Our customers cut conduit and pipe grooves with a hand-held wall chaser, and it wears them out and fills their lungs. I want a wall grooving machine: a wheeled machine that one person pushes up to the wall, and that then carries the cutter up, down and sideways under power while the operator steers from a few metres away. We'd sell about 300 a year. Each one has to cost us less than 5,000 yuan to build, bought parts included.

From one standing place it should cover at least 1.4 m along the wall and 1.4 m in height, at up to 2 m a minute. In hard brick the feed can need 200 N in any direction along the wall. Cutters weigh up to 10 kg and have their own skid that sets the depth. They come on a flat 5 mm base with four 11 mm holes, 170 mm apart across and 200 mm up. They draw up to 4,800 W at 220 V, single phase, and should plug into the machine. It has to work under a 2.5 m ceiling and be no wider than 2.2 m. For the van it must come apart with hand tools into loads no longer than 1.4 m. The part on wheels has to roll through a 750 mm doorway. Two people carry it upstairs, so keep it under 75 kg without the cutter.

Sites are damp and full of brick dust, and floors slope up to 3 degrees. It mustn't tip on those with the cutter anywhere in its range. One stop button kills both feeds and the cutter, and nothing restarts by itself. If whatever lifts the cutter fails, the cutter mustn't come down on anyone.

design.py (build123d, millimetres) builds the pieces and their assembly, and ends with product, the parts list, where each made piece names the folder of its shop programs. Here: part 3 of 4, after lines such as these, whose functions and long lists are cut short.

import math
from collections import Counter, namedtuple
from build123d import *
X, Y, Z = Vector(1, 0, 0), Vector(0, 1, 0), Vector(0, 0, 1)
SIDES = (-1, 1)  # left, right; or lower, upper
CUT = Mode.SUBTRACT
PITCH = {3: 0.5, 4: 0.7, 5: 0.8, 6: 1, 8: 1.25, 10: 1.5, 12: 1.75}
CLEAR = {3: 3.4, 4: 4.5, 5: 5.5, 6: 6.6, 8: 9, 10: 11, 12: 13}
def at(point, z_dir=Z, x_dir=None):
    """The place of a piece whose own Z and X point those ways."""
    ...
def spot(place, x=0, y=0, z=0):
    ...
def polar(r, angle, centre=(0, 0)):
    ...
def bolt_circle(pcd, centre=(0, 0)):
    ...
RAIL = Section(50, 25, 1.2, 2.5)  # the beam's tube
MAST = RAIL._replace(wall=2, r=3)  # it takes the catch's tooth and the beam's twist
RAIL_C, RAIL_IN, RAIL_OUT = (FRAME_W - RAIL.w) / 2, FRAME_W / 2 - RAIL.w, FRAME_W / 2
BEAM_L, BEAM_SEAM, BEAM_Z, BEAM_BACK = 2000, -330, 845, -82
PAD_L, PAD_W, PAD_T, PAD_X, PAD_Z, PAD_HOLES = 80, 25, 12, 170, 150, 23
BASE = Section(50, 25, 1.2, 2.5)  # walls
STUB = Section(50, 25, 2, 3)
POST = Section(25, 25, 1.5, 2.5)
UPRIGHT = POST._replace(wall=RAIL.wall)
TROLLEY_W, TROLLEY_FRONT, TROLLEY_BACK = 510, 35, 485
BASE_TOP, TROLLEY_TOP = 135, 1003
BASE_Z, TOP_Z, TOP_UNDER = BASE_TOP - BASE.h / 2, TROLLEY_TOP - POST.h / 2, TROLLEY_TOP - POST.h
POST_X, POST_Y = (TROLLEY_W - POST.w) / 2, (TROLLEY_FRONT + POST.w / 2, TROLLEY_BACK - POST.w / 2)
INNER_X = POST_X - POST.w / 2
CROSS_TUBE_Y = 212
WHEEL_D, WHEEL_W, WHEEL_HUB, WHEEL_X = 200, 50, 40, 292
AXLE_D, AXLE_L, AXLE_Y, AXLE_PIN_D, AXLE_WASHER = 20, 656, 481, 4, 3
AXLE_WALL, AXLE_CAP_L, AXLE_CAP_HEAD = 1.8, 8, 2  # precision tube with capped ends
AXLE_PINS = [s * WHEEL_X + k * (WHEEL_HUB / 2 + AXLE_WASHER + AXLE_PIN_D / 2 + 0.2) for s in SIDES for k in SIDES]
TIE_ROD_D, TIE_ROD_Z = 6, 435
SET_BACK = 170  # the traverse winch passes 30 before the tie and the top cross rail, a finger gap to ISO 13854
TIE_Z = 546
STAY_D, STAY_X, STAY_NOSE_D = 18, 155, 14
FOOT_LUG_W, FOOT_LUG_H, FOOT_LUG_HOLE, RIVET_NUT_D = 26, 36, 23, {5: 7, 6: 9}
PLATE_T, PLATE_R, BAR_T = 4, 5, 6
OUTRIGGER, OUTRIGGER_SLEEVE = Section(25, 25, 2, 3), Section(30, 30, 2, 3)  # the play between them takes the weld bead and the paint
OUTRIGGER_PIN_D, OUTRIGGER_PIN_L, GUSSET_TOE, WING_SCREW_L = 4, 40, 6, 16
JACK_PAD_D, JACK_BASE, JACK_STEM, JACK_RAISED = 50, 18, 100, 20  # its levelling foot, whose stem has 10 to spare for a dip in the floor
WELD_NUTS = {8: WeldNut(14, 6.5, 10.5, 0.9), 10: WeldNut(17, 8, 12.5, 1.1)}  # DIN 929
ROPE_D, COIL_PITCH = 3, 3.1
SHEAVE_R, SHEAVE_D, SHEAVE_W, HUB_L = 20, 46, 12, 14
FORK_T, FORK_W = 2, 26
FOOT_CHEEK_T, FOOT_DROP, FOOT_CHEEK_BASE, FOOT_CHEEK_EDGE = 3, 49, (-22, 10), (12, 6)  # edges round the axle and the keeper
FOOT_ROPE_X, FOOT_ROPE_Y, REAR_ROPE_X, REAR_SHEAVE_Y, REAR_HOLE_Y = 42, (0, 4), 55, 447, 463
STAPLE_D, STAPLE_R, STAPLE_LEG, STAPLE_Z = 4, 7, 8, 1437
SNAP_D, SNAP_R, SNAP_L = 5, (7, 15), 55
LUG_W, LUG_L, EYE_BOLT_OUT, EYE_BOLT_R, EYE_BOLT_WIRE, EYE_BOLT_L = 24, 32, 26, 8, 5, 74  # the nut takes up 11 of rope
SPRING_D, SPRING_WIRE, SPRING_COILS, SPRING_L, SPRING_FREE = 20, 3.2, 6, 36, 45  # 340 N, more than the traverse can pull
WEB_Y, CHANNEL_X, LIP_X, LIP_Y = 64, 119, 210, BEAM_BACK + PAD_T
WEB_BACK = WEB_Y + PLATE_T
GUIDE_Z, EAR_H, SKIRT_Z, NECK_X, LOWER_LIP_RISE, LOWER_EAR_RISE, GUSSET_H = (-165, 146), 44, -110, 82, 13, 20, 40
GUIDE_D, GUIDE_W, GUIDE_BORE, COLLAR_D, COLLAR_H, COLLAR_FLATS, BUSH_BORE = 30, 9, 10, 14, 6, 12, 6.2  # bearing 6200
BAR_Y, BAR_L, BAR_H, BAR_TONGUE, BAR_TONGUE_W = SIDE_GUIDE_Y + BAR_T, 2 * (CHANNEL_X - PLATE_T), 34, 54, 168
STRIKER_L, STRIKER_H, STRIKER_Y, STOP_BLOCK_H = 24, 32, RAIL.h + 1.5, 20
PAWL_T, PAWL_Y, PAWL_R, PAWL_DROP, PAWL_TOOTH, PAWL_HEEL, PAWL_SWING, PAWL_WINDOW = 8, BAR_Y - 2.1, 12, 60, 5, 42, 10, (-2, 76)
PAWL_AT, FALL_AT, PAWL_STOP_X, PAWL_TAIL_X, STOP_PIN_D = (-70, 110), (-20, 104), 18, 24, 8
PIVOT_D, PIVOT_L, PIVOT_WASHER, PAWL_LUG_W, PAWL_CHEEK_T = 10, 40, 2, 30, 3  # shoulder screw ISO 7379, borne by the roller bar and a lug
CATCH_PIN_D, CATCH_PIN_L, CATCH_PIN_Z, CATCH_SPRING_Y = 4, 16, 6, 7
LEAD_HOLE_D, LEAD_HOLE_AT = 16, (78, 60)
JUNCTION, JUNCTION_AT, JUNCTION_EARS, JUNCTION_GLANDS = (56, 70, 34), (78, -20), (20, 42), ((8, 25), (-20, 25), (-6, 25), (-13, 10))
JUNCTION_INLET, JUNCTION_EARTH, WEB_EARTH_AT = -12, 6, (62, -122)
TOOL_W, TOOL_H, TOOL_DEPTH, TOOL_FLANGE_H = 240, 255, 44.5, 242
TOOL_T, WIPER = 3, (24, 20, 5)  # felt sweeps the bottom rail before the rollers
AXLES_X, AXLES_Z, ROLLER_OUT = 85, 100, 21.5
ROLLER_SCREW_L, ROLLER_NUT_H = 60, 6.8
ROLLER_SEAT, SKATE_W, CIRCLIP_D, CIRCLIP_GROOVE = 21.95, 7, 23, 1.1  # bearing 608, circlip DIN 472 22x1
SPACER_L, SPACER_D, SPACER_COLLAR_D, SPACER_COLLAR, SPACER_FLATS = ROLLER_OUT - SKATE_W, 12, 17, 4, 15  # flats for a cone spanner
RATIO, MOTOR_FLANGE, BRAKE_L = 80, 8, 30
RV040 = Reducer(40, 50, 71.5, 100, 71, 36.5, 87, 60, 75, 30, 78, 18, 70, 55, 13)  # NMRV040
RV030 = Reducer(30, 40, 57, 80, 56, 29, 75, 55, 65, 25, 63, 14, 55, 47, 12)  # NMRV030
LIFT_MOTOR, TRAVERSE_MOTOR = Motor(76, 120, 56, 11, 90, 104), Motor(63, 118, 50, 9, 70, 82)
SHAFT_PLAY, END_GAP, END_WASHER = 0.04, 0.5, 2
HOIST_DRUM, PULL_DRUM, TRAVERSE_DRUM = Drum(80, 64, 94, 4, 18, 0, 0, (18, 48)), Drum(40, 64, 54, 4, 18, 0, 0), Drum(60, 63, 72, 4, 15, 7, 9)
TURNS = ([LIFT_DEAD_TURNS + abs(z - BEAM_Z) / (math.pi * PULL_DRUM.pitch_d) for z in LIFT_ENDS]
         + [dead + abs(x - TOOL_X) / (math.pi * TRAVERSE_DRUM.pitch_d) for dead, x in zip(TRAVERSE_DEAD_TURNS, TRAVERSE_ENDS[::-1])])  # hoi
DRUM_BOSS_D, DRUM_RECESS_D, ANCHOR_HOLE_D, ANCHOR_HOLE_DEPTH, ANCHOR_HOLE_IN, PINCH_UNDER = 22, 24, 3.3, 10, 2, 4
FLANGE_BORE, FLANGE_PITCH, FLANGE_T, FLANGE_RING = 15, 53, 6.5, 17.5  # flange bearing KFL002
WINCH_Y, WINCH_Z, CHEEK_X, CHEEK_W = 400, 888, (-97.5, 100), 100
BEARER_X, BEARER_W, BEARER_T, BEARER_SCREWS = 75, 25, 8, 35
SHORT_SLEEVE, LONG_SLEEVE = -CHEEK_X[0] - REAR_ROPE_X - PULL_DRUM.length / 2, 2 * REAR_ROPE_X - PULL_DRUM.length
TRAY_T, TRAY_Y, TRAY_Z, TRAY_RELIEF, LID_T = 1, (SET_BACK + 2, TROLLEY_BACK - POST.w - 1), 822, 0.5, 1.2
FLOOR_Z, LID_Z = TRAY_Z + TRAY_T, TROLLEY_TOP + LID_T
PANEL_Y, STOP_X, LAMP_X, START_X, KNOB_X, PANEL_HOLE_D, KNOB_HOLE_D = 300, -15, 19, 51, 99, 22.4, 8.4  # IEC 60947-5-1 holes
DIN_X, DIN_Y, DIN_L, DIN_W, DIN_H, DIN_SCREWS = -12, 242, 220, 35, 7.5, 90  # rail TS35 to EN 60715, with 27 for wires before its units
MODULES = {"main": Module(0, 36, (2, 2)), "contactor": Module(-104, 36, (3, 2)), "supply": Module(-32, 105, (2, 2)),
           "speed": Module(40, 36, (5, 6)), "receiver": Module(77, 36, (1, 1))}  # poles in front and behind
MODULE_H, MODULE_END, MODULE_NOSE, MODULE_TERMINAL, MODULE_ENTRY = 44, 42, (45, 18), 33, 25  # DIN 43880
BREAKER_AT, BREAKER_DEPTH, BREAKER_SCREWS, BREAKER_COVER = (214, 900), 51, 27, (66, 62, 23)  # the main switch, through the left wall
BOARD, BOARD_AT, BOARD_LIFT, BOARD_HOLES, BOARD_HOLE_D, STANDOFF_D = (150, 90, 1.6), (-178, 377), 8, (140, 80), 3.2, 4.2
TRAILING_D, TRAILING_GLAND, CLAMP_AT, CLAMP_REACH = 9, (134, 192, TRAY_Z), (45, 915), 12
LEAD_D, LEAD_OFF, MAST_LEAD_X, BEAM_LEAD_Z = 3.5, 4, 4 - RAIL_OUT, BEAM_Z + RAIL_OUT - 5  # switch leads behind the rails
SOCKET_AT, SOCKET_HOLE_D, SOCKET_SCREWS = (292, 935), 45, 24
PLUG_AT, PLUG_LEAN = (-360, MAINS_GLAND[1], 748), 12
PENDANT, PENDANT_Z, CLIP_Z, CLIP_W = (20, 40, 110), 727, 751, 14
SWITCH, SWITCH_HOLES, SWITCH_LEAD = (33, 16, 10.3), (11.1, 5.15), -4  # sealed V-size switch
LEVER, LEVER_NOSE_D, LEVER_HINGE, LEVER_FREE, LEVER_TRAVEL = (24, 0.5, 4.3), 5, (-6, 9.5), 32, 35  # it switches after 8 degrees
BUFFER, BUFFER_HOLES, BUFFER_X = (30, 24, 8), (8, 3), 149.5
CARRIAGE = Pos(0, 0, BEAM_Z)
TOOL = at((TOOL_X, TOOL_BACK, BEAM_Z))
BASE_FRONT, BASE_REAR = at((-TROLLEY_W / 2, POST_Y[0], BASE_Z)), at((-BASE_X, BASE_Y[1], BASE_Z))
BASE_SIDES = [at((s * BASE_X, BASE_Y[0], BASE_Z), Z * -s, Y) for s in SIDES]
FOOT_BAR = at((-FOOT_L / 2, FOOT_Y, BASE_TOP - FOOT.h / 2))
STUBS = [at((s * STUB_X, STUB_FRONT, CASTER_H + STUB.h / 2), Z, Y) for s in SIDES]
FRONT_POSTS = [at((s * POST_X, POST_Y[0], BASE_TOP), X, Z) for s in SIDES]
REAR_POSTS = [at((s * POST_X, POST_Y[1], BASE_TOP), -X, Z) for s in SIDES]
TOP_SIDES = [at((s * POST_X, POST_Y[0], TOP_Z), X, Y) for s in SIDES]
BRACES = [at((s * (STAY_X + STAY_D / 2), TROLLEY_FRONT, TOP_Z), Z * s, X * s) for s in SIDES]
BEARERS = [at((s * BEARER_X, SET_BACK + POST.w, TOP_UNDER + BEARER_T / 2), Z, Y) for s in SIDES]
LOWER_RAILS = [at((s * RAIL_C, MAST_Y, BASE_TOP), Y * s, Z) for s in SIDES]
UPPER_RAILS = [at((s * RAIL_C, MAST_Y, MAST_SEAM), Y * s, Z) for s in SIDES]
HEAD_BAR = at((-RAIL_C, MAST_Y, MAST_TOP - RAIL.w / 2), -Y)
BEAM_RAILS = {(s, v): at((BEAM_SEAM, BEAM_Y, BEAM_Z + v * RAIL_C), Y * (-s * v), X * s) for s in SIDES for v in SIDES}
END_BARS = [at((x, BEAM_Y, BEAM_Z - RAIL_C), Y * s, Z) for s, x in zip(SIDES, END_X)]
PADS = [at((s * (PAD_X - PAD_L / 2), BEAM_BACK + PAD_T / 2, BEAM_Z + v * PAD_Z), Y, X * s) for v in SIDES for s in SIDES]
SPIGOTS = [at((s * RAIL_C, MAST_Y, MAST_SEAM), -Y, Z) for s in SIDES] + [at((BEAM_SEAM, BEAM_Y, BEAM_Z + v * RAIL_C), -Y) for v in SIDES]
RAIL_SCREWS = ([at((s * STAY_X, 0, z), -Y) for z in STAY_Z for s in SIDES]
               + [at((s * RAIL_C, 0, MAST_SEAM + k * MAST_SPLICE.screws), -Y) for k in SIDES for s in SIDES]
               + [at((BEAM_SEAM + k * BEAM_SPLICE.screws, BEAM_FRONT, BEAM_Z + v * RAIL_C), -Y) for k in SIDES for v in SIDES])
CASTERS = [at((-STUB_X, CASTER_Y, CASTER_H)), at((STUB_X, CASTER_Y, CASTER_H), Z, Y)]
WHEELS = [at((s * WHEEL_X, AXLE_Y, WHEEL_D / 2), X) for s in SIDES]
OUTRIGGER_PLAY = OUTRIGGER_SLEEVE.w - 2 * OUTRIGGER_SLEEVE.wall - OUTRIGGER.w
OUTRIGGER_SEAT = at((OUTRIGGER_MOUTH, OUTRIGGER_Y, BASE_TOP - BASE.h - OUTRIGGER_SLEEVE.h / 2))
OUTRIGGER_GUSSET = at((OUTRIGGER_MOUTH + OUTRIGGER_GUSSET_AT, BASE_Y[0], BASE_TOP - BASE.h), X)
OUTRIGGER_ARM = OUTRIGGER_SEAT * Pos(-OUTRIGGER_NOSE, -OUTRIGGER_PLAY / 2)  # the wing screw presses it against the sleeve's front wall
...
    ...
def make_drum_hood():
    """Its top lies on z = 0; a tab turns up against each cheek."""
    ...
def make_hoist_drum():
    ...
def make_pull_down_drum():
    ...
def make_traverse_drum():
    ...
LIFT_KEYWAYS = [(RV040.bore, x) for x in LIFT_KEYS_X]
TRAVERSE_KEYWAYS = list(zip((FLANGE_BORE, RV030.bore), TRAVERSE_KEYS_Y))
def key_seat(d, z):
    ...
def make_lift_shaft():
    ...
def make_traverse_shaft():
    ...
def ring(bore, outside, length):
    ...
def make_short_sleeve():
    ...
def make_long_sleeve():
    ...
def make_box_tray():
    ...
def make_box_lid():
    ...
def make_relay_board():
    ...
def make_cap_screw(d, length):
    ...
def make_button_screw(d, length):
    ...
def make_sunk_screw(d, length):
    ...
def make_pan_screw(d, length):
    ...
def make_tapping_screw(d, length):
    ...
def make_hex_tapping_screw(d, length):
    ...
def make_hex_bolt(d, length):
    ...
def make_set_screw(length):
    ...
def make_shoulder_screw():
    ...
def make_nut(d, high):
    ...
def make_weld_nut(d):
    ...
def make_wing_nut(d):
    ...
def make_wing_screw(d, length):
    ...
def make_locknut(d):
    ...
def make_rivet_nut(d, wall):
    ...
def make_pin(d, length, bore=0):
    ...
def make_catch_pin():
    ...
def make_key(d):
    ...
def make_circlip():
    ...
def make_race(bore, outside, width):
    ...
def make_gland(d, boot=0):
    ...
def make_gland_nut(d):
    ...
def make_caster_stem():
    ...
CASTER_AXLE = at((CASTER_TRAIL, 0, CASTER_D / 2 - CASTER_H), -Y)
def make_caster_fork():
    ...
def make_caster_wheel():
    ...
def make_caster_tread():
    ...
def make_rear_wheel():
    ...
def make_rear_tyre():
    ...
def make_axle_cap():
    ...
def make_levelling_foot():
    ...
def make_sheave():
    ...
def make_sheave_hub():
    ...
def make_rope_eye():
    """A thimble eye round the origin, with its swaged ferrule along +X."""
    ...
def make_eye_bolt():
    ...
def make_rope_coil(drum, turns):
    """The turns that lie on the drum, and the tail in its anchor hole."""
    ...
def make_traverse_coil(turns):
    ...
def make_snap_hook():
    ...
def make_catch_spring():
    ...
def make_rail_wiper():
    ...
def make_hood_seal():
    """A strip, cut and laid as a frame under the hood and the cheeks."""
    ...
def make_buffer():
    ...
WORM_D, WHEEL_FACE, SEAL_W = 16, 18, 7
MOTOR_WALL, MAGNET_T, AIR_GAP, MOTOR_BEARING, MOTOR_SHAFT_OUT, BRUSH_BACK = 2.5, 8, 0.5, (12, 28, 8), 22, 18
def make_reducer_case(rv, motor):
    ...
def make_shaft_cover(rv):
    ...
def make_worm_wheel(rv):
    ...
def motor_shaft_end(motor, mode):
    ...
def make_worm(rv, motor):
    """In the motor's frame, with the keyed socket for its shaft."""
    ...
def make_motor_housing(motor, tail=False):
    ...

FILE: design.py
def armature(motor):
    """Its diameter, and where its core begins and ends."""
    middle = (motor.length - BRUSH_BACK + MOTOR_FLANGE) / 2
    return motor.d - 2 * (MOTOR_WALL + MAGNET_T + AIR_GAP), middle - motor.core / 2, middle + motor.core / 2


def make_stator(motor):
    """The field magnets."""
    d, a, b = armature(motor)
    with BuildPart() as part:
        disc(motor.d - 2 * MOTOR_WALL, a - 4, b + 4)
        disc(d + 2 * AIR_GAP, a - 4, b + 4, mode=CUT)
    return part.part


def make_rotor(motor, tail=0):
    bore, _, wide = MOTOR_BEARING
    d, a, b = armature(motor)
    with BuildPart() as part:
        motor_shaft_end(motor, Mode.ADD)
        disc(bore - 0.04, 0, motor.length + (tail or -2.5))
        disc(bore + 3, 2.05 + wide, motor.length - 2.05 - wide)
        disc(d - 6, a - 10, b + 10)  # end windings
        disc(d, a, b)
        disc(23, motor.length - BRUSH_BACK - 6, motor.length - BRUSH_BACK + 6)  # commutator
        if tail:
            disc(56, motor.length + 6, motor.length + 10)  # brake disc
    return part.part


def make_brake():
    with BuildPart() as part:
        disc(LIFT_MOTOR.d - 8, 0, BRAKE_L)
        fillet(part.edges().sort_by(Axis.Z)[-1], 4)
        disc(14, 0, BRAKE_L - 4, mode=CUT)
        disc(60, 5.7, 10.3, mode=CUT)
    return part.part


def make_flange_housing():
    with BuildPart() as part:
        with BuildSketch() as outline:
            Polygon((-40, 0), (0, -25), (40, 0), (0, 25), align=None)
            fillet(outline.vertices().sort_by(Axis.X)[1:3], 21)
            fillet(outline.vertices().sort_by(Axis.X)[::5], 7)
        extrude(amount=FLANGE_T, dir=Z)
        disc(38, 0, 14)
        disc(24.7, 0, 14, mode=CUT)
        disc(28.1, 4.95, 9.05, mode=CUT)
        disc(27, 0, 1.5, mode=CUT)
        disc(7, 0, FLANGE_T, [(s * FLANGE_PITCH / 2, 0) for s in SIDES], mode=CUT)
    return part.part


def make_flange_ring():
    with BuildPart() as part:
        add(make_race(FLANGE_BORE, 24.6, FLANGE_RING))
        turned([(12, 5), (14, 5), (14, 9), (12, 9)])
    return part.part


# ================================================================ bought: electrics
def top_hat(length):
    half = [(12.5, 1), (12.5, DIN_H), (DIN_W / 2, DIN_H), (DIN_W / 2, DIN_H - 1), (13.5, DIN_H - 1), (13.5, 0)]
    prism([*half, *[(-y, z) for y, z in reversed(half)]], -length / 2, length / 2, Plane.YZ)


def make_din_rail():
    with BuildPart() as part:
        top_hat(DIN_L)
        disc(CLEAR[4], 0, 1, [(s * DIN_SCREWS, 0) for s in SIDES], mode=CUT)
    return part.part


def poles(name, side):
    """Where a unit's terminals lie across its front (-1) or rear (1) end."""
    count = MODULES[name].poles[side > 0]
    return [(k - (count - 1) / 2) * min(18, MODULES[name].width / count) for k in range(count)]


def make_module(name):
    """A DIN 43880 housing; z = 0 is the top of the rail. Wires enter at its ends, and their screws are reached from above."""
    width, (nose_w, nose_h) = MODULES[name].width, MODULE_NOSE
    half = [(DIN_W / 2, 0), (DIN_W / 2, -1), (DIN_W / 2 - 0.6, -1), (DIN_W / 2 + 0.5, -4), (MODULE_END, -4), (MODULE_END, MODULE_H),
            (nose_w / 2, MODULE_H), (nose_w / 2, MODULE_H + nose_h)]
    with BuildPart() as part:
        prism([*half, *[(-y, z) for y, z in reversed(half)]], -width / 2, width / 2, Plane.YZ)
        for s in SIDES:
            disc(4, MODULE_H - 4, MODULE_H, [(x, s * MODULE_TERMINAL) for x in poles(name, s)], mode=CUT)
            disc(4, *sorted((s * (MODULE_END - 2), s * MODULE_END)), [(MODULE_ENTRY, x) for x in poles(name, s)], REAR, CUT)
        if name == "main":
            slab(width - 6, 6, MODULE_H + nose_h, MODULE_H + nose_h + 8, [(0, 5)], 1)
            disc(7, MODULE_H + nose_h, MODULE_H + nose_h + 2, [(8, -13)])  # test button
    return part.part


CRADLE_T, COVER_RIM = 1.5, 3


def make_breaker_cradle():
    """A length of rail on two legs; z = 0 is the back of the rail."""
    inside, top = MODULES["main"].width + 2, DIN_H + BREAKER_DEPTH - TRAY_T
    with BuildPart() as part:
        slab(BREAKER_COVER[0], DIN_W, top - CRADLE_T, top)
        slab(inside + 2 * CRADLE_T, DIN_W, 0, top)
        slab(inside, DIN_W, 0, top, mode=CUT)
        top_hat(inside)
        disc(CLEAR[4], top - CRADLE_T, top, [(s * BREAKER_SCREWS, 0) for s in SIDES], mode=CUT)
    return part.part


def make_breaker_cover():
    (w, h, high), inside = BREAKER_COVER, (MODULES["main"].width + 4, MODULE_NOSE[0] + 4)
    with BuildPart() as part:
        slab(w, h, 0, COVER_RIM, r=4)
        slab(inside[0] + 4, inside[1] + 4, COVER_RIM, high, r=3)
        slab(*inside, 0, high - 2, mode=CUT)
        disc(5, -15, 15, [(inside[1] / 2 + 3.5, COVER_RIM + 2)], Plane.YZ)  # hinge
        slab(16, 8, high - 2, high, [(0, -inside[1] / 2 - 3)], 2)  # finger lip
        disc(CLEAR[4], 0, COVER_RIM, [(s * BREAKER_SCREWS, 0) for s in SIDES], mode=CUT)
    return part.part


def make_aerial():
    with BuildPart() as part:
        turned([(0, -8), (6, -8), (6, 0), (10, 0), (10, 6), (5, 9), (4, 40), (0, 42)])
    return part.part


PANEL_DEPTH, BUTTON_TRAVEL, KNOB_D, KNOB_SCREW_Z, SPINDLE_FLAT = 42, 3, 31, 15, 1.5


def make_panel_body(bezel, stem=True):
    """A 22 mm panel unit with its bezel and contact block; z = 0 is the top of the lid."""
    with BuildPart() as part:
        turned([(0, bezel), (13, bezel), (14.5, bezel - 1.5), (14.5, 0), (11, 0), (11, -16), (10, -16), (10, -PANEL_DEPTH), (0, -PANEL_DEPTH)])
        if stem:
            disc(12.1, -4, bezel, mode=CUT)
            disc(15.1, -6 - BUTTON_TRAVEL, -4, mode=CUT)
    return part.part


def make_button(d, start, end):
    with BuildPart() as part:
        disc(d, start, end)
        fillet(part.edges().sort_by(Axis.Z)[-1], 2)
        disc(12, -4, start)
        disc(15, -6, -4)
    return part.part


def make_potentiometer():
    with BuildPart() as part:
        turned([(0, -9), (9, -9), (9, -5), (3.03, -5), (3.03, 6), (4, 6), (4, -LID_T), (12, -LID_T), (12, -12), (0, -12)])
    return part.part


def make_potentiometer_spindle():
    with BuildPart() as part:
        turned([(0, 20), (3, 20), (3, -5), (8, -5), (8, -9), (0, -9)])
        slab(4, 8, 9, 20, [(SPINDLE_FLAT + 2, 0)], mode=CUT)
    return part.part


def make_knob():
    with BuildPart() as part:
        disc(KNOB_D, 1, 28)
        fillet(part.edges().sort_by(Axis.Z)[-1], 2)
        disc(4, 6, 28, [polar(KNOB_D / 2 + 1, 30 * k + 15) for k in range(12)], mode=CUT)
        disc(17, 1, 9, mode=CUT)
        disc(6.1, 9, 20, mode=CUT)
        disc(4, 0, KNOB_D / 2, [(0, KNOB_SCREW_Z)], Plane.YZ, CUT)
    return part.part


def make_socket():
    with BuildPart() as part:
        slab(62, 62, 0, 4, r=5)
        disc(50, 4, 22)
        slab(20, 8, 4, 22, [(0, 27)], 2)  # the flap's hinge
        disc(SOCKET_HOLE_D - 1, -28, 0)
        disc(CLEAR[4], 0, 4, [(s * SOCKET_SCREWS, k * SOCKET_SCREWS) for s in SIDES for k in SIDES], mode=CUT)
    return part.part


def make_mains_plug():
    """GB 1002 three-pin plug; the lead enters at the origin."""
    with BuildPart() as part:
        with BuildSketch(Plane.XZ) as outline:
            Polygon((-10, 0), (-18, -18), (-16, -44), (16, -44), (18, -18), (10, 0), align=None)
            fillet(outline.vertices(), 5)
        extrude(amount=12, both=True)
        fillet(part.edges().filter_by(Plane.XZ), 3)
        slab(1.8, 8, -62, -44, [(-8, -4), (8, -4), (0, 5)])
    return part.part


def make_pendant():
    """In its clip's frame: the back lies toward the post, the waist in the clip."""
    t, w, h = PENDANT
    middle = PENDANT_Z - CLIP_Z
    with BuildPart() as part:
        slab(w, h, 1, t, [(0, middle)], 6)
        fillet(part.edges().group_by(Axis.Z)[-1], 2)
        slab(4, CLIP_W, 0, t, [(s * w / 2, 0) for s in SIDES], mode=CUT)
        disc(11, t, t + 2, [(x, y) for x, y in ((0, 19), (0, -19), (-9, -40), (9, -40))])  # up, down, left, right
        disc(13, t, t + 2, [(s * 9, -62) for s in SIDES])  # cutter on, all off
        disc(10, 1, 5.5, mode=CUT)
    return part.part


def make_pendant_clip():
    with BuildPart() as part:
        slab(PENDANT[1] + 1, CLIP_W, 0, PENDANT[0])
        slab(PENDANT[1] - 4, CLIP_W, 1, PENDANT[0], mode=CUT)
        disc(CLEAR[3], 0, 1, mode=CUT)
    return part.part


def make_limit_switch():
    with BuildPart() as part:
        slab(*SWITCH[:2], 0, SWITCH[2], r=2)
        disc(3.1, 0, SWITCH[2], [(s * SWITCH_HOLES[0], s * SWITCH_HOLES[1]) for s in SIDES], mode=CUT)
        slab(4, 7, 1.5, SWITCH[2] - 1.5, [(LEVER_HINGE[0], SWITCH[1] / 2)], 1.5)
        slab(6, 6, (SWITCH[2] - LEVER[2]) / 2 - 0.05, (SWITCH[2] + LEVER[2]) / 2 + 0.05, [(LEVER_HINGE[0], SWITCH[1] / 2 + 3)], mode=CUT)
        disc(1.6, 0, SWITCH[2], [LEVER_HINGE], mode=CUT)
    return part.part


def make_switch_lever():
    length, t, width = LEVER
    with BuildPart() as part:
        slab(length, t, -width / 2, width / 2, [(length / 2, 0)])
        disc(LEVER_NOSE_D, -width / 2, width / 2, [(length, 0)])
        disc(1.5, -3.5, 3.5)
    return part.part


def make_junction_box():
    w, h, depth = JUNCTION
    ears = [(JUNCTION_EARS[0], s * JUNCTION_EARS[1]) for s in SIDES]
    with BuildPart() as part:
        slab(w, h, 0, depth, r=5)
        fillet(part.edges().group_by(Axis.Z)[-1], 2)
        slab(12, 18, 0, 3, ears, 3)
        disc(CLEAR[4], 0, 3, ears, mode=CUT)
        disc(18, -h / 2 - 14, 0, [(depth / 2, JUNCTION_INLET)], REAR)  # glands
        disc(10, -h / 2 - 10, 0, [(depth / 2, JUNCTION_EARTH)], REAR)
        disc(13, 0, h / 2 + 10, [(z, x) for x, z in JUNCTION_GLANDS], REAR)
    return part.part


def make_cable_clamp():
    centre = [(CLAMP_REACH, TRAILING_D / 2 + 1)]
    with BuildPart() as part:
        slab(CLAMP_REACH + 5, 10, 0, 2, [((CLAMP_REACH - 5) / 2, 0)])
        disc(TRAILING_D + 1.9, -5, 5, centre, Plane.XZ)
        disc(TRAILING_D + 0.2, -5, 5, centre, Plane.XZ, CUT)
        disc(CLEAR[4], 0, 2, mode=CUT)
    return part.part


def lead_holder(length):
    with BuildPart() as part:
        slab(2 * LEAD_OFF, 2 * LEAD_OFF, -length / 2, length / 2, [(0, LEAD_OFF)], 1, Plane.YZ)
        disc(LEAD_D + 0.3, -length / 2, length / 2, [(0, LEAD_OFF)], Plane.YZ, CUT)
    return part.part


def make_grommet():
    r = LEAD_HOLE_D / 2
    with BuildPart() as part:
        turned([(5.5, -2), (r, -2), (r + 1, -0.5), (r + 1, 0), (r, 0), (r, PLATE_T), (r + 2, PLATE_T), (r + 2, PLATE_T + 2), (5.5, PLATE_T + 2)])
    return part.part


EARTH_LUG_END = (18, 0, 2.5)


def make_earth_lug():
    with BuildPart() as part:
        disc(10, 0, 1)
        slab(10, 4, 0, 1, [(7, 0)])
        slab(5, 5, 9, EARTH_LUG_END[0], [EARTH_LUG_END[1:]], 2, Plane.YZ)
        disc(5.3, 0, 1, mode=CUT)
    return part.part


if __name__ == "__main__":
    washer_6, washer_8, locknut_6, locknut_8 = ring(6.4, 12, 1.6), ring(8.4, 16, 1.6), make_locknut(6), make_locknut(8)
    short_screw, sheet_screw, small_screw = make_cap_screw(6, 12), make_tapping_screw(4.2, 9.5), make_tapping_screw(2.9, 16)
    wide_washer = ring(6.6, 22, END_WASHER)
    WASHER, SMALL_WASHER = 1.6, 0.8
    MODULE_PLACES = {name: Pos(unit.x, DIN_Y, FLOOR_Z + DIN_H) for name, unit in MODULES.items()} | {"main": BREAKER * Pos(0, 0, -BREAKER_DEPTH)}
    STOP, LAMP, START, KNOB = (Pos(x, PANEL_Y, LID_Z) for x in (STOP_X, LAMP_X, START_X, KNOB_X))
    JUNCTION_PLACE = CARRIAGE * at((JUNCTION_AT[0], WEB_BACK, JUNCTION_AT[1]), Y, -X)
    JUNCTION_SCREWS = [JUNCTION_PLACE * Pos(JUNCTION_EARS[0], s * JUNCTION_EARS[1]) for s in SIDES]
    FOOT_SCREWS = [at((s * STAY_X, RAIL.h, BASE_TOP + FOOT_LUG_HOLE), Y, Z) for s in SIDES]
    FLANGE_SCREWS = [place * Pos(s * FLANGE_PITCH / 2, 0) for place in FLANGE_BEARINGS for s in SIDES]
    PLUG = Pos(PLUG_AT) * Rot(0, PLUG_LEAN, 0)
    SHEAVE_GRIPS = [(place, HUB_L / 2 + t) for place, t in zip([*SHEAVES, RIGHT_SHEAVE], [FOOT_CHEEK_T] * 4 + [FORK_T, FORK_T, PLATE_T])]
    PIVOT = PAWL * Pos(0, 0, PAWL_Y - BAR_Y - BAR_T)  # on the back of the roller bar
    PAWL_FORK = PAWL_T + HUB_L
    CUTTER_SEATS = [place * at((0, 0, -TOOL_T - WASHER - ROLLER_NUT_H), -Z) for place in ROLLERS]

    def copies(piece, places, z=0, flip=False):
        """The piece at each place, shifted along that place's Z, or also turned over."""
        return [place * at((0, 0, z), -Z if flip else Z) * piece for place in places]

    def both_sides(place, z):
        return [place * at((0, 0, s * z), Z * s) for s in SIDES]

    assembly = Compound(children=[
        BASE_FRONT * make_base_front(),  # Base front-1
        BASE_REAR * make_base_rear(),  # Base rear-1
        *copies(make_base_side(), BASE_SIDES),  # Base side
        Pos(BASE.w - TROLLEY_W / 2, CROSS_TUBE_Y, BASE_Z) * make_cross_tube(),  # Cross tube-1
        FOOT_BAR * make_foot_bar(),  # Foot bar-1
        *copies(make_caster_stub(), STUBS),  # Caster stub
        FRONT_POSTS[0] * make_left_front_post(),  # Left front post-1
        FRONT_POSTS[1] * make_right_front_post(),  # Right front post-1
        *copies(make_rear_post(), REAR_POSTS),  # Rear post
        TOP_SIDES[0] * make_left_top_rail(),  # Left top rail-1
        TOP_SIDES[1] * make_right_top_rail(),  # Right top rail-1
        *copies(make_top_cross_rail(), [Pos(-INNER_X, y, TOP_Z) for y in (SET_BACK + POST.w / 2, POST_Y[1])]),  # Top cross rail
        *copies(make_winch_bearer(), BEARERS),  # Winch bearer
        at((0, POST_Y[1], TIE_ROD_Z), X) * make_tie_rod(),  # Tie rod-1
        at((0, AXLE_Y, WHEEL_D / 2), X) * make_axle(),  # Axle-1
        *copies(make_foot_cheek(), [place * Pos(0, 0, z) for place in FOOT_SHEAVES for z in (-HUB_L / 2 - FOOT_CHEEK_T, HUB_L / 2)]),  # Foot cheek
        *copies(make_foot_lug(), FOOT_SCREWS),  # Foot lug
        *copies(make_top_stay(), RAIL_SCREWS[2:4], -RAIL.h),  # Top stay
        *copies(make_stay_brace(), BRACES),  # Stay brace
        *copies(make_tie_stay(), RAIL_SCREWS[:2], -RAIL.h),  # Tie stay
        Pos(-RAIL_OUT, SET_BACK + POST.w / 2, TIE_Z) * make_mast_tie(),  # Mast tie-1
        *copies(make_caster_stem(), CASTERS),  # Caster stem
        *copies(make_caster_fork(), CASTERS),  # Caster fork
        *copies(make_caster_wheel(), [place * CASTER_AXLE for place in CASTERS]),  # Caster wheel
        *copies(make_caster_tread(), [place * CASTER_AXLE for place in CASTERS]),  # Caster tread
        *copies(make_locknut(12), CASTERS, STUB.wall),  # Caster nut
        *copies(make_rear_wheel(), WHEELS),  # Rear wheel
        *copies(make_rear_tyre(), WHEELS),  # Rear tyre
        *copies(ring(21, 37, AXLE_WASHER), [p for place in WHEELS for p in both_sides(place, WHEEL_HUB / 2 + 0.2)]),  # Axle washer
        *copies(make_pin(AXLE_PIN_D, 30, 2.4), [at((x, AXLE_Y, WHEEL_D / 2), Y) for x in AXLE_PINS], -15),  # Axle pin
        *copies(make_axle_cap(), both_sides(at((0, AXLE_Y, WHEEL_D / 2), X), AXLE_L / 2)),  # Axle cap
        OUTRIGGER_SEAT * make_outrigger_sleeve(),  # Outrigger sleeve-1
        OUTRIGGER_GUSSET * make_outrigger_gusset(),  # Outrigger gusset-1
        CLAMP_NUT * make_weld_nut(8),  # Sleeve weld nut-1
        CLAMP_NUT * Pos(0, 0, WING_SCREW_L - OUTRIGGER_SLEEVE.wall - OUTRIGGER_PLAY) * make_wing_screw(8, WING_SCREW_L),  # Wing screw-1
        OUTRIGGER_ARM * make_outrigger_arm(),  # Outrigger arm-1
        OUTRIGGER_PIN * Pos(0, 0, -OUTRIGGER_PIN_L / 2) * make_pin(OUTRIGGER_PIN_D, OUTRIGGER_PIN_L, 2.4),  # Outrigger pin-1
        JACK_NUT * make_weld_nut(10),  # Foot weld nut-1
        JACK * make_levelling_foot(),  # Levelling foot-1
        JACK_NUT * Pos(0, 0, WELD_NUTS[10].height) * make_wing_nut(10),  # Wing nut-1

        LOWER_RAILS[0] * make_lower_left_rail(),  # Lower left rail-1
        LOWER_RAILS[1] * make_lower_right_rail(),  # Lower right rail-1
        UPPER_RAILS[0] * make_upper_left_rail(),  # Upper left rail-1
        UPPER_RAILS[1] * make_upper_right_rail(),  # Upper right rail-1
        HEAD_BAR * make_head_bar(),  # Head bar-1
        *copies(make_stop_block(), STOP_BLOCKS),  # Stop block
        HOOK * make_rope_hook(),  # Rope hook-1
        STAPLE * make_staple(),  # Staple-1
        at(spot(STAPLE, 0, -STAPLE_R, (STAPLE_D + SNAP_D) / 2 - SNAP_R[0]), -Y) * make_snap_hook(),  # Snap hook-1
        *copies(make_splice_spigot(), SPIGOTS[:2]),  # Splice spigot
        *copies(make_beam_spigot(), SPIGOTS[2:]),  # Beam spigot
        *copies(make_button_screw(8, 16), RAIL_SCREWS),  # Rail screw
        *copies(make_rivet_nut(6, MAST.wall), FOOT_SCREWS),  # Rivet nut
        *copies(make_cap_screw(6, 16), FOOT_SCREWS, PLATE_T),  # Foot screw
        BEAM_RAILS[-1, -1] * make_beam_bottom_left(),  # Beam bottom left-1
        BEAM_RAILS[-1, 1] * make_beam_top_left(),  # Beam top left-1
        BEAM_RAILS[1, -1] * make_beam_bottom_right(),  # Beam bottom right-1
        BEAM_RAILS[1, 1] * make_beam_top_right(),  # Beam top right-1
        END_BARS[0] * make_left_end_bar(),  # Left end bar-1
        END_BARS[1] * make_right_end_bar(),  # Right end bar-1
        at((0, LIP_Y, BEAM_Z), -Y) * make_crossing_plate(),  # Crossing plate-1
        *copies(make_beam_pad(), PADS),  # Beam pad
        *copies(make_pin(6, 16), [place * Pos(PAD_L / 2 - PAD_HOLES, 0) for place in PADS[2:]], 2 - PAD_T / 2),  # Beam dowel
        *copies(washer_8, [place * Pos(PAD_L / 2 + PAD_HOLES, 0) for place in PADS], PAD_T / 2 + PLATE_T),  # Beam washer
        *copies(make_cap_screw(8, 16), [place * Pos(PAD_L / 2 + PAD_HOLES, 0) for place in PADS], PAD_T / 2 + PLATE_T + WASHER),  # Beam screw

        *copies(make_sheave_fork(), FORKS),  # Sheave fork

        *copies(make_sheave(), [*SHEAVES, RIGHT_SHEAVE, FALL_SHEAVE]),  # Sheave
        *copies(make_sheave_hub(), [*SHEAVES, RIGHT_SHEAVE, FALL_SHEAVE]),  # Sheave hub
        *copies(make_sheave_lug(), both_sides(RIGHT_SHEAVE * Rot(0, 0, 90), HUB_L / 2)),  # Sheave lug
        *copies(make_hex_bolt(8, 35), [place * Pos(0, 0, grip) for place, grip in SHEAVE_GRIPS]),  # Sheave bolt
        *copies(locknut_8, [place * Pos(0, 0, -grip) for place, grip in SHEAVE_GRIPS], flip=True),  # Sheave nut
        *copies(make_pan_screw(4, 30), FOOT_KEEPERS, HUB_L / 2 + FOOT_CHEEK_T),  # Keeper screw
        *copies(make_locknut(4), FOOT_KEEPERS, -HUB_L / 2 - FOOT_CHEEK_T, True),  # Keeper nut
        *copies(make_rope_eye(), ROPE_EYES),  # Rope eye
        *copies(make_tension_lug(), TENSIONERS),  # Tension lug
        *copies(make_eye_bolt(), TENSIONERS, -EYE_BOLT_OUT),  # Eye bolt
        *copies(make_tension_spring(), TENSIONERS, BAR_T),  # Tension spring
        *copies(make_spring_stop(), TENSIONERS, BAR_T),  # Spring stop
        *copies(wide_washer, TENSIONERS, BAR_T + SPRING_L),  # Tension washer
        *copies(locknut_6, TENSIONERS, BAR_T + SPRING_L + END_WASHER),  # Tension nut

        CARRIAGE * make_lift_carriage(),  # Lift carriage-1
        *copies(make_roller_bar(), ROLLER_BARS),  # Roller bar
        BRIDGE * make_drum_bridge(),  # Drum bridge-1
        *copies(make_striker(), [CARRIAGE * at((s * CHANNEL_X, STRIKER_Y, 0), Y, X * s) for s in SIDES]),  # Striker
        *copies(make_guide_pad(), GUIDE_PADS),  # Guide pad
        CARRIAGE * Pos(0, (WEB_Y + BAR_Y + BAR_T) / 2, GUIDE_Z[0] - PLATE_T / 2) * make_carriage_rib(),  # Carriage rib-1
        *copies(make_plain_bush(), GUIDES[:6]),  # Plain bush
        *copies(make_eccentric_bush(), GUIDES[6:]),  # Eccentric bush
        *copies(make_race(GUIDE_BORE, 16.4, GUIDE_W), GUIDES, COLLAR_H),  # Guide inner ring
        *copies(make_race(16.5, GUIDE_D, GUIDE_W), GUIDES, COLLAR_H),  # Guide outer ring
        *copies(washer_6, FIXED_GUIDES + SET_GUIDES, BUSH_L),  # Guide washer
        *copies(make_button_screw(6, 30), FACE_GUIDES, BUSH_L + WASHER),  # Guide screw
        *copies(make_cap_screw(6, 30), SIDE_GUIDES, BUSH_L + WASHER),  # Side guide screw
        *copies(locknut_6, FACE_GUIDES, -PLATE_T, True),  # Guide nut
        PAWL * make_catch_pawl(),  # Catch pawl-1
        PAWL * Pos(0, 0, PAWL_FORK) * make_pawl_cheek(),  # Pawl cheek-1
        *copies(make_button_screw(8, 25), [FALL_SHEAVE], HUB_L / 2 + PAWL_CHEEK_T),  # Fall screw
        *copies(make_keeper_sleeve(), [FALL_KEEPER], -HUB_L / 2),  # Keeper sleeve
        *copies(make_cap_screw(5, 25), [FALL_KEEPER], HUB_L / 2 + PAWL_CHEEK_T),  # Sleeve screw
        PIVOT * Pos(0, 0, PIVOT_L - PLATE_T) * make_pawl_lug(),  # Pawl lug-1
        *copies(ring(10.5, 20, PIVOT_WASHER), [PIVOT * Pos(0, 0, z) for z in (BAR_T, PIVOT_L - PLATE_T - PIVOT_WASHER)]),  # Pawl washer
        PIVOT * make_shoulder_screw(),  # Pawl screw-1
        *copies(washer_8, [PIVOT], flip=True),  # Pivot washer
        *copies(locknut_8, [PIVOT], -WASHER, True),  # Pivot nut
        CARRIAGE * at((PAWL_STOP_X, BAR_Y + BAR_T, STOP_PIN_Z), -Y) * make_pin(STOP_PIN_D, 16),  # Stop pin-1
        *copies(make_catch_pin(), [CARRIAGE * at((PAWL_TAIL_X, CATCH_SPRING_Y, z), Y * s) for s, z in zip(SIDES, (FALL_AT[1], CATCH_PIN_Z))], CATCH_SPRING_Y - PAWL_Y),  # Catch pin
        CARRIAGE * Pos(PAWL_TAIL_X, CATCH_SPRING_Y, CATCH_PIN_Z) * make_catch_spring(),  # Catch spring-1

        TOOL * make_tool_plate(),  # Tool plate-1
        *copies(make_eccentric_spacer(), ROLLERS[:2]),  # Eccentric spacer
        *copies(make_plain_spacer(), ROLLERS[2:]),  # Plain spacer
        *copies(make_flanged_roller(), ROLLERS, ROLLER_OUT),  # Flanged roller
        *copies(make_race(8, 12.5, SKATE_W), [place * Pos(0, 0, z) for place in ROLLERS for z in (SPACER_L, ROLLER_OUT)]),  # Roller inner ring
        *copies(make_race(12.6, 22, SKATE_W), [place * Pos(0, 0, z) for place in ROLLERS for z in (SPACER_L, ROLLER_OUT)]),  # Roller outer ring
        *copies(make_circlip(), ROLLERS, ROLLER_OUT + SKATE_W + 0.05),  # Circlip
        *copies(ring(8.1, 12, 1), ROLLERS, ROLLER_OUT + SKATE_W),  # Roller shim
        *copies(make_cap_screw(8, ROLLER_SCREW_L), ROLLERS, ROLLER_OUT + SKATE_W + 1),  # Roller screw
        *copies(washer_8, ROLLERS, -TOOL_T, True),  # Roller washer
        *copies(make_nut(8, ROLLER_NUT_H), ROLLERS, -TOOL_T - WASHER, True),  # Roller nut
        *copies(washer_8, [place * Pos(0, 0, z) for z in (0, WASHER) for place in CUTTER_SEATS]),  # Cutter washer
        *copies(locknut_8, CUTTER_SEATS, 2 * WASHER),  # Cutter nut
        *copies(make_rail_wiper(), [TOOL * at((s * (TOOL_W / 2 - TOOL_T), ROLLER_OUT, WIPER[1] / 2 - RAIL_IN), X * -s) for s in SIDES]),  # Rail wiper
        IDLER_PIN * make_idler_pin(),  # Idler pin-1
        IDLER * make_idler_sheave(),  # Idler sheave-1
        *copies(make_cap_screw(8, 20), [IDLER_PIN], -BAR_T, True),  # Idler screw
        ANCHOR * make_rope_post(),  # Rope post-1
        *copies(make_hex_bolt(8, 40), [ANCHOR], -TOOL_T, True),  # Post bolt
        *copies(washer_8, [ANCHOR], ANCHOR_L),  # Post washer
        *copies(locknut_8, [ANCHOR], ANCHOR_L + WASHER),  # Post nut

        at((CHEEK_X[1], WINCH_Y, WINCH_Z), -X, -Y) * make_motor_cheek(),  # Motor cheek-1
        at((CHEEK_X[0], WINCH_Y, WINCH_Z), X) * make_bearing_cheek(),  # Bearing cheek-1
        HOOD * make_drum_hood(),  # Drum hood-1
        *copies(ring(4.3, 9, SMALL_WASHER), HOOD_FIXINGS),  # Hood washer
        *copies(make_cap_screw(4, 6), HOOD_FIXINGS, SMALL_WASHER),  # Hood screw
        *copies(make_cap_screw(8, 25), WINCH_SCREWS),  # Winch screw
        *copies(locknut_8, WINCH_SCREWS, -BEARER_T - PLATE_T, True),  # Winch nut
        LIFT_GEAR * make_reducer_case(RV040, LIFT_MOTOR),  # Lift reducer-1
        LIFT_GEAR * make_worm_wheel(RV040),  # Lift worm wheel-1
        *copies(make_race(RV040.hub_d + 0.04, RV040.bearing_d, RV040.bearing_w), both_sides(LIFT_GEAR, WHEEL_FACE / 2 + 1)),  # Lift output bearing
        *copies(ring(RV040.hub_d + 0.04, RV040.bearing_d, SEAL_W), both_sides(LIFT_GEAR, RV040.hub / 2 - SEAL_W - 1)),  # Lift lip seal
        LIFT_INLET * make_worm(RV040, LIFT_MOTOR),  # Lift worm-1
        LIFT_INLET * make_motor_housing(LIFT_MOTOR, True),  # Lift motor-1
        LIFT_INLET * make_stator(LIFT_MOTOR),  # Lift stator-1
        LIFT_INLET * make_rotor(LIFT_MOTOR, BRAKE_L - 8),  # Lift rotor-1
        *copies(make_race(*MOTOR_BEARING), both_sides(LIFT_INLET * Pos(0, 0, LIFT_MOTOR.length / 2), LIFT_MOTOR.length / 2 - 10)),  # Lift rotor bearing
        LIFT_INLET * Pos(0, 0, LIFT_MOTOR.length) * make_brake(),  # Lift brake-1
        LIFT_AXIS * make_lift_shaft(),  # Lift shaft-1
        *copies(make_key(RV040.bore), [LIFT_AXIS * key_seat(*way) for way in LIFT_KEYWAYS]),  # Lift key
        HOIST_AT * make_hoist_drum(),  # Hoist drum-1
        PULL_AT * make_pull_down_drum(),  # Pull down drum-1
        *copies(make_short_sleeve(), both_sides(LIFT_AXIS, REAR_ROPE_X + PULL_DRUM.length / 2)),  # Short sleeve
        LIFT_AXIS * Pos(0, 0, -LONG_SLEEVE / 2) * make_long_sleeve(),  # Long sleeve-1
        COILS[0] * make_rope_coil(HOIST_DRUM, round(TURNS[0])),  # Hoist rope-1
        COILS[1] * make_rope_coil(PULL_DRUM, round(TURNS[1])),  # Pull down rope-1
        TRAVERSE_GEAR * make_reducer_case(RV030, TRAVERSE_MOTOR),  # Traverse reducer-1
        TRAVERSE_GEAR * make_worm_wheel(RV030),  # Traverse worm wheel-1
        *copies(make_race(RV030.hub_d + 0.04, RV030.bearing_d, RV030.bearing_w), both_sides(TRAVERSE_GEAR, WHEEL_FACE / 2 + 1)),  # Traverse output bearing
        *copies(ring(RV030.hub_d + 0.04, RV030.bearing_d, SEAL_W), both_sides(TRAVERSE_GEAR, RV030.hub / 2 - SEAL_W - 1)),  # Traverse lip seal
        TRAVERSE_INLET * make_worm(RV030, TRAVERSE_MOTOR),  # Traverse worm-1
        TRAVERSE_INLET * make_motor_housing(TRAVERSE_MOTOR),  # Traverse motor-1
        TRAVERSE_INLET * make_stator(TRAVERSE_MOTOR),  # Traverse stator-1
        TRAVERSE_INLET * make_rotor(TRAVERSE_MOTOR),  # Traverse rotor-1
        *copies(make_race(*MOTOR_BEARING), both_sides(TRAVERSE_INLET * Pos(0, 0, TRAVERSE_MOTOR.length / 2), TRAVERSE_MOTOR.length / 2 - 10)),  # Traverse rotor bearing
        TRAVERSE_GEAR * Pos(0, 0, RV030.face) * make_shaft_cover(RV030),  # Shaft cover-1
        *copies(short_screw, [TRAVERSE_GEAR * Pos(*p) for p in bolt_circle(RV030.pcd)], RV030.face + PLATE_T),  # Cover screw
        TRAVERSE_AXIS * make_traverse_shaft(),  # Traverse shaft-1
        *copies(make_key(RV030.bore), [TRAVERSE_AXIS * key_seat(*way) for way in TRAVERSE_KEYWAYS]),  # Traverse key
        TRAVERSE_DRUM_AT * make_traverse_drum(),  # Traverse drum-1
        COILS[2] * make_traverse_coil(TURNS[2]),  # Left rope-1
        COILS[3] * make_traverse_coil(TURNS[3]),  # Right rope-1
        *copies(make_set_screw(4), [place * at((PINCH_UNDER - (drum.pitch_d - ROPE_D) / 2, 0, drum.flange + ANCHOR_HOLE_IN - 5.4), -Z)
                                   for place, drum in zip(COILS, (HOIST_DRUM, PULL_DRUM, TRAVERSE_DRUM, TRAVERSE_DRUM))]),  # Pinch screw
        *copies(short_screw, [gear * Pos(*p, -rv.face) for gear, rv in ((LIFT_GEAR, RV040), (TRAVERSE_GEAR, RV030)) for p in bolt_circle(rv.pcd)], -PLATE_T, True),  # Reducer screw
        *copies(make_cap_screw(6, 16), [inlet * Pos(*p) for inlet, motor in ((LIFT_INLET, LIFT_MOTOR), (TRAVERSE_INLET, TRAVERSE_MOTOR))
                                       for p in bolt_circle(motor.pcd)], MOTOR_FLANGE),  # Motor screw
        *copies(make_flange_housing(), FLANGE_BEARINGS),  # Flange housing
        *copies(make_flange_ring(), FLANGE_BEARINGS),  # Flange ring
        *copies(make_button_screw(6, 20), FLANGE_SCREWS[:2], -PLATE_T, True),  # Flange screw
        *copies(make_sunk_screw(6, 20), FLANGE_SCREWS[2:], -BAR_T, True),  # Bridge screw
        *copies(locknut_6, FLANGE_SCREWS, FLANGE_T),  # Flange nut
        *copies(wide_washer, SHAFT_ENDS),  # End washer
        *copies(short_screw, SHAFT_ENDS, END_WASHER),  # End screw

        TRAY * make_box_tray(),  # Box tray-1
        Pos(HOOD.position.X, WINCH_Y, FLOOR_Z) * make_hood_seal(),  # Hood seal-1
        LID * make_box_lid(),  # Box lid-1
        *copies(make_hex_tapping_screw(4.2, 9.5), TRAY_SCREWS, TRAY_T),  # Tray screw
        *copies(sheet_screw, LID_SCREWS, LID_T),  # Lid screw
        *copies(make_tapping_screw(2.9, 9.5), [CLIP], 1),  # Post screw
        POST_EARTH * make_rivet_nut(5, UPRIGHT.wall),  # Earth rivet nut-1
        Pos(DIN_X, DIN_Y, FLOOR_Z) * make_din_rail(),  # Mounting rail-1
        MODULE_PLACES["main"] * make_module("main"),  # Main breaker-1
        MODULE_PLACES["main"] * Pos(0, 0, -DIN_H) * make_breaker_cradle(),  # Breaker cradle-1
        BREAKER * make_breaker_cover(),  # Breaker cover-1
        MODULE_PLACES["contactor"] * make_module("contactor"),  # Contactor-1
        MODULE_PLACES["supply"] * make_module("supply"),  # Power supply-1
        MODULE_PLACES["speed"] * make_module("speed"),  # Speed controller-1
        MODULE_PLACES["receiver"] * make_module("receiver"),  # Receiver-1
        AERIAL * make_aerial(),  # Aerial-1
        SOCKET * make_socket(),  # Cutter socket-1
        *copies(make_pan_screw(4, 10), [place * Pos(0, 0, under) for place, under in BOX_SCREWS[:3]]),  # Short box screw
        *copies(make_pan_screw(4, 12), [place * Pos(0, 0, under) for place, under in BOX_SCREWS[3:]] + [place * Pos(0, 0, 3) for place in JUNCTION_SCREWS]),  # Box screw
        *copies(make_pan_screw(4, 12), BREAKER_FIXINGS, COVER_RIM),  # Box screw
        *copies(make_locknut(4), [place for place, _ in BOX_SCREWS], -TRAY_T, True),  # Box nut
        *copies(make_locknut(4), JUNCTION_SCREWS, -PLATE_T, True),  # Box nut
        *copies(make_locknut(4), BREAKER_FIXINGS, -TRAY_T - CRADLE_T, True),  # Box nut
        BOARD_PLACE * make_relay_board(),  # Relay board-1
        *copies(ring(3, STANDOFF_D, BOARD_LIFT), STANDOFFS),  # Standoff
        *copies(make_pan_screw(3, 6), STANDOFFS, BOARD_LIFT + BOARD[2]),  # Board screw
        STOP * make_panel_body(8),  # Stop switch-1
        STOP * make_button(32, 8 + BUTTON_TRAVEL, 50),  # Stop button-1
        START * make_panel_body(12),  # Start switch-1
        START * make_button(22, 12 + BUTTON_TRAVEL, 21),  # Start button-1
        LAMP * make_panel_body(19, False),  # Run lamp-1
        *copies(ring(22, 29, 6), [STOP, LAMP, START], -LID_T, True),  # Panel nut
        KNOB * make_potentiometer(),  # Potentiometer-1
        KNOB * make_potentiometer_spindle(),  # Potentiometer spindle-1
        KNOB * make_gland_nut(8),  # Potentiometer nut-1
        KNOB * make_knob(),  # Speed knob-1
        KNOB * at((SPINDLE_FLAT + 10, 0, KNOB_SCREW_Z), X) * make_set_screw(10),  # Knob screw-1
        LARGE_GLANDS_AT[0] * make_gland(16, 22),  # Mains gland-1
        LARGE_GLANDS_AT[1] * make_gland(16),  # Trailing gland-1
        *copies(make_gland_nut(16), LARGE_GLANDS_AT, -TRAY_T, True),  # Large gland nut
        *copies(make_gland(12), SMALL_GLANDS_AT),  # Small gland
        *copies(make_gland_nut(12), [*SMALL_GLANDS_AT, AERIAL], -TRAY_T, True),  # Small gland nut
        *copies(make_earth_lug(), [EARTH, EARTH_INSIDE, POST_EARTH, WEB_EARTH, LID_EARTH]),  # Earth lug
        *copies(make_hex_bolt(5, 12), [EARTH, WEB_EARTH], 1),  # Earth stud
        *copies(make_hex_bolt(5, 12), [LID_EARTH], -LID_T, True),  # Earth stud
        *copies(make_hex_bolt(5, 12), [POST_EARTH], 1),  # Earth stud
        *copies(make_locknut(5), [EARTH_INSIDE], 1),  # Earth nut
        *copies(make_locknut(5), [WEB_EARTH], -PLATE_T, True),  # Earth nut
        *copies(make_locknut(5), [LID_EARTH], 1),  # Earth nut
        PLUG * make_mains_plug(),  # Mains plug-1
        CLIP * make_pendant_clip(),  # Pendant clip-1
        CLIP * make_pendant(),  # Pendant-1
        JUNCTION_PLACE * make_junction_box(),  # Junction box-1
        CARRIAGE * at((LEAD_HOLE_AT[0], WEB_Y, LEAD_HOLE_AT[1]), Y) * make_grommet(),  # Grommet-1
        *copies(make_limit_switch(), SWITCHES),  # Limit switch
        *copies(make_switch_lever(), LEVERS),  # Switch lever
        *copies(small_screw, SWITCH_SCREWS, SWITCH[2]),  # Switch screw
        *copies(make_pan_screw(3, 16), SLACK_SCREWS, SWITCH[2]),  # Slack switch screw
        *copies(make_buffer(), BUFFERS),  # Buffer
        *copies(small_screw, BUFFER_SCREWS, BUFFER[2]),  # Buffer screw
        CABLE_CLAMP * make_cable_clamp(),  # Cable clamp-1
        *copies(lead_holder(12), [*LEAD_CLIPS, SLACK_CLIP]),  # Lead clip
        *copies(lead_holder(36), LEAD_PLUGS),  # Lead plug
    ])

    # ============================================================ pieces
    TEAL, BRIGHT, ZINC, BLACK, GREY, WHITE = "#0b8fa0 paint", "stainless steel", "zinc steel", "black plastic", "light grey plastic", "white plastic"
    S235, INOX, FREE_CUTTING = "mild steel S235", "stainless steel 304", "free-cutting steel 11SMnPb30"

    def made(material, finish, *names):
        return {name: {"folder": name.lower().replace(" ", "_"), "material": material, "finish": finish} for name in names}

    def standard(what, *names, **more):
        return {name: {"bought": what, **more} for name in names}

    def bought(what, finish, material, grams, *threads):
        return {"bought": what, "finish": finish, "material": material, "grams": grams, **({"threads": list(threads)} if threads else {})}

    def thread(male, d, pitch, start, end):
        return {"male": male, "d": d, "pitch": pitch, "from": start, "to": end}

    def drive_parts(axis, rv, pcd, gear, motor, gear_grams, motor_grams):
        holes = [thread(False, 6, 1, (x, y, s * rv.face), (x, y, s * (rv.face - 11))) for s in SIDES for x, y in bolt_circle(rv.pcd)]
        holes += [thread(False, 6, 1, (x, rv.inlet, z), (x, rv.inlet - MOTOR_FLANGE, z)) for x, z in bolt_circle(pcd, (rv.centres, 0))]
        return {f"{axis} reducer": bought(gear, "#9aa3a8 paint", "aluminium", 0.46 * gear_grams, *holes),
                f"{axis} worm wheel": bought(gear, "bronze", "bronze", 0.3 * gear_grams),
                f"{axis} worm": bought(gear, "steel", "steel", 0.1 * gear_grams),
                f"{axis} output bearing": bought(gear, "steel", "steel", 0.06 * gear_grams),
                f"{axis} lip seal": bought(gear, "black rubber", "rubber NBR", 0.01 * gear_grams),
                f"{axis} motor": bought(motor, "#9aa3a8 paint", "steel", 0.44 * motor_grams),
                f"{axis} stator": bought(motor, "blackened steel", "ferrite", 0.2 * motor_grams),
                f"{axis} rotor": bought(motor, "steel", "steel", 0.34 * motor_grams),
                f"{axis} rotor bearing": bought(motor, "steel", "steel", 0.01 * motor_grams)}

    BRAKE_MOTOR = "permanent-magnet DC motor 24 V 80 W 1500 rpm, 4.5 A, enclosed, with spring-applied brake 24 V 1 N m"
    PLAIN_MOTOR = "permanent-magnet DC motor 24 V 40 W 1500 rpm, 2.4 A, enclosed"
    CASTER, WHEEL = "swivel castor 100 mm, M12 x 20 stem, rubber tread, brake on wheel and swivel, 80 kg", "solid rubber wheel 200 x 50, bore 20, 150 kg"
    SHEAVE = f"wire rope sheave 46 mm on a sealed ball bearing, hub 8 x {HUB_L}"
    LIMIT = "sealed limit switch with hinge lever, V size, changeover, 24 V 3 A"

    STOP_UNIT, START_UNIT = "emergency stop switch 22 mm, latching, NC, 24 V 3 A", "push button switch 22 mm, NO, 24 V 3 A"
    POT = "potentiometer 20 k, 270 degrees"
    # Machine screws that have no locknut are set with medium thread locker.
    PIECES = {
        **made(S235, TEAL, "Base front", "Base rear", "Base side", "Foot bar", "Caster stub", "Left front post", "Right front post", "Rear post",
               "Left top rail", "Right top rail", "Top cross rail", "Winch bearer", "Tie rod", "Axle", "Foot lug", "Top stay", "Stay brace", "Tie stay",
               "Mast tie", "Lift carriage", "Roller bar", "Drum bridge", "Guide pad", "Carriage rib", "Striker", "Tension lug", "Tool plate",
               "Pawl lug", "Motor cheek", "Bearing cheek", "Outrigger sleeve", "Outrigger gusset", "Outrigger arm"),
        **made(INOX, BRIGHT, "Cross tube", "Lower left rail", "Lower right rail", "Upper left rail", "Upper right rail", "Head bar", "Rope hook", "Staple",
               "Beam bottom left", "Beam top left", "Beam bottom right", "Beam top right", "Left end bar", "Right end bar", "Crossing plate", "Beam pad",
               "Foot cheek", "Pawl cheek", "Sheave fork", "Sheave lug", "Stop block", "Idler pin"),
        **made(FREE_CUTTING, ZINC, "Plain bush", "Eccentric bush", "Plain spacer", "Eccentric spacer", "Rope post"),
        **made(S235, ZINC, "Short sleeve", "Long sleeve", "Keeper sleeve", "Spring stop"),
        **made("steel C45", "blackened steel", "Lift shaft", "Traverse shaft", "Catch pawl"),
        **made("steel DC01", TEAL, "Box tray", "Box lid", "Drum hood"),
        **made("aluminium 6061-T6", "aluminium", "Splice spigot", "Beam spigot", "Hoist drum", "Pull down drum", "Traverse drum"),
        **made("acetal (POM)", BLACK, "Flanged roller", "Idler sheave"),
        **made("spring steel", "blackened steel", "Tension spring"),
        **made("FR4", "green plastic", "Relay board"),
        **drive_parts("Lift", RV040, LIFT_MOTOR.pcd, "worm reducer NMRV040 80:1, self-locking", BRAKE_MOTOR, 2300, 2200),
        **drive_parts("Traverse", RV030, TRAVERSE_MOTOR.pcd, "worm reducer NMRV030 80:1, self-locking", PLAIN_MOTOR, 1200, 1300),
        "Lift brake": bought(BRAKE_MOTOR, "black paint", "steel", 400),
        **standard("ISO7380 M8x16", "Rail screw", finish=BRIGHT),
        **standard("ISO7380 M8x25", "Fall screw"),
        **standard("ISO4762 M4x6", "Hood screw"),
        **standard("ISO4762 M5x25", "Sleeve screw"),
        **standard("ISO4762 M6x12", "Reducer screw", "End screw", "Cover screw"),
        **standard("ISO4762 M6x16", "Foot screw", "Motor screw"),
        **standard("ISO7380 M6x20", "Flange screw"),
        **standard("ISO4762 M6x30", "Side guide screw"),
        **standard("ISO7380 M6x30", "Guide screw"),
        **standard("ISO4762 M8x16", "Beam screw"),
        **standard("ISO4762 M8x25", "Winch screw"),
        **standard(f"ISO4762 M8x{ROLLER_SCREW_L}", "Roller screw"),
        **standard("ISO4762 M8x20", "Idler screw"),
        **standard("ISO10642 M6x20", "Bridge screw"),
        **standard("ISO4017 M8x35", "Sheave bolt", finish=ZINC),
        **standard("ISO4017 M8x40", "Post bolt", finish=ZINC),
        **standard("ISO4017 M5x12", "Earth stud"),
        **standard("ISO4026 M4x4", "Pinch screw"),
        **standard("ISO4026 M4x10", "Knob screw"),
        **standard("ISO7045 M4x10", "Short box screw"),
        **standard("ISO7045 M4x12", "Box screw"),
        **standard("ISO7045 M4x30", "Keeper screw"),
        **standard("ISO7045 M3x6", "Board screw"),
        **standard("ISO7045 M3x16", "Slack switch screw"),
        **standard("TAPPING 4.2x9.5", "Lid screw"),
        **standard("TAPPING 2.9x9.5", "Post screw"),
        **standard("TAPPING 2.9x16", "Switch screw", "Buffer screw"),
        **standard("ISO7040 M8", "Sheave nut", "Post nut", "Winch nut", "Pivot nut"),
        **standard("ISO4032 M8", "Roller nut", finish=TEAL, material="steel"),
        **standard("ISO7040 M8", "Cutter nut", finish=TEAL, material="steel"),
        **standard("DIN315 M10", "Wing nut"),
        **standard("ISO7040 M6", "Guide nut", "Tension nut", "Flange nut"),
        **standard("ISO7040 M5", "Earth nut"),
        **standard("ISO7040 M12", "Caster nut"),
        **standard("ISO10511 M4", "Box nut", "Keeper nut"),
        **standard("ISO7089 M20", "Axle washer"),
        **standard("ISO7089 M10", "Pawl washer"),
        **standard("ISO7089 M8", "Beam washer", "Pivot washer", "Post washer"),
        **standard("ISO7089 M8", "Roller washer", "Cutter washer", finish=TEAL, material="steel"),
        **standard("ISO7089 M6", "Guide washer"),
        **standard("ISO7089 M4", "Hood washer"),
        **standard("ISO2338 6x16", "Beam dowel"),
        **standard("ISO2338 8x16", "Stop pin"),
        **standard("BEARING 6200", "Guide inner ring", "Guide outer ring"),
        **standard("BEARING 608", "Roller inner ring", "Roller outer ring"),
        **standard("STANDOFF M3x8", "Standoff"),
        **standard("GLAND M16", "Trailing gland"),
        **standard("GLAND M12", "Small gland"),
        "Tray screw": bought("hex flange tapping screw ISO 7053 4.2 x 9.5", ZINC, "steel", 2, thread(True, 4.2, -1.4, (0, 0, 0), (0, 0, -9.5))),
        "Shaft cover": bought("protective cover for the hollow shaft of NMRV030", BLACK, "PP", 18),
        **{name: bought("washer DIN 440 6.6", ZINC, "steel", 5) for name in ("End washer", "Tension washer")},
        "Lift key": bought("parallel key DIN 6885 A 6 x 6 x 40", "steel", "steel", 11),
        "Traverse key": bought("parallel key DIN 6885 A 5 x 5 x 28", "steel", "steel", 5),
        "Flange housing": bought("flange bearing unit KFL002, sealed", "#9aa3a8 paint", "zinc", 55),
        "Flange ring": bought("flange bearing unit KFL002, sealed", "steel", "steel", 35),
        "Roller shim": bought("shim washer 8 x 12 x 1", "steel", "steel", 0.5),
        "Circlip": {**bought("circlip DIN 472 22 x 1", "blackened steel", "spring steel", 1), "flexible": True},
        "Axle pin": bought("roll pin ISO 8752 4 x 30", "blackened steel", "steel", 2),
        "Axle cap": bought(f"ribbed push-in end cap for tube {AXLE_D} x {AXLE_WALL}", BLACK, "LDPE", 1),
        "Outrigger pin": bought(f"roll pin ISO 8752 {OUTRIGGER_PIN_D} x {OUTRIGGER_PIN_L}", "blackened steel", "steel", 3),
        **{name: bought(f"hexagon weld nut DIN 929 M{d}, unplated", TEAL, "steel", grams, thread(False, d, PITCH[d], (0, 0, -WELD_NUTS[d].pilot), (0, 0, WELD_NUTS[d].height)))
           for name, d, grams in (("Sleeve weld nut", 8, 6), ("Foot weld nut", 10, 11))},
        "Wing screw": bought(f"wing screw DIN 316 M8 x {WING_SCREW_L}", ZINC, "steel", 25, thread(True, 8, PITCH[8], (0, 0, 0), (0, 0, -WING_SCREW_L))),
        "Levelling foot": bought(f"levelling foot M10 x {JACK_STEM}, fixed {JACK_PAD_D} mm polyamide pad with rubber sole, 3 kN", ZINC, "steel", 80,
                                 thread(True, 10, PITCH[10], (0, 0, JACK_BASE), (0, 0, JACK_BASE + JACK_STEM))),
        "Catch pin": bought("grooved pin with neck DIN 1469 C 4 x 16", "blackened steel", "steel", 1),
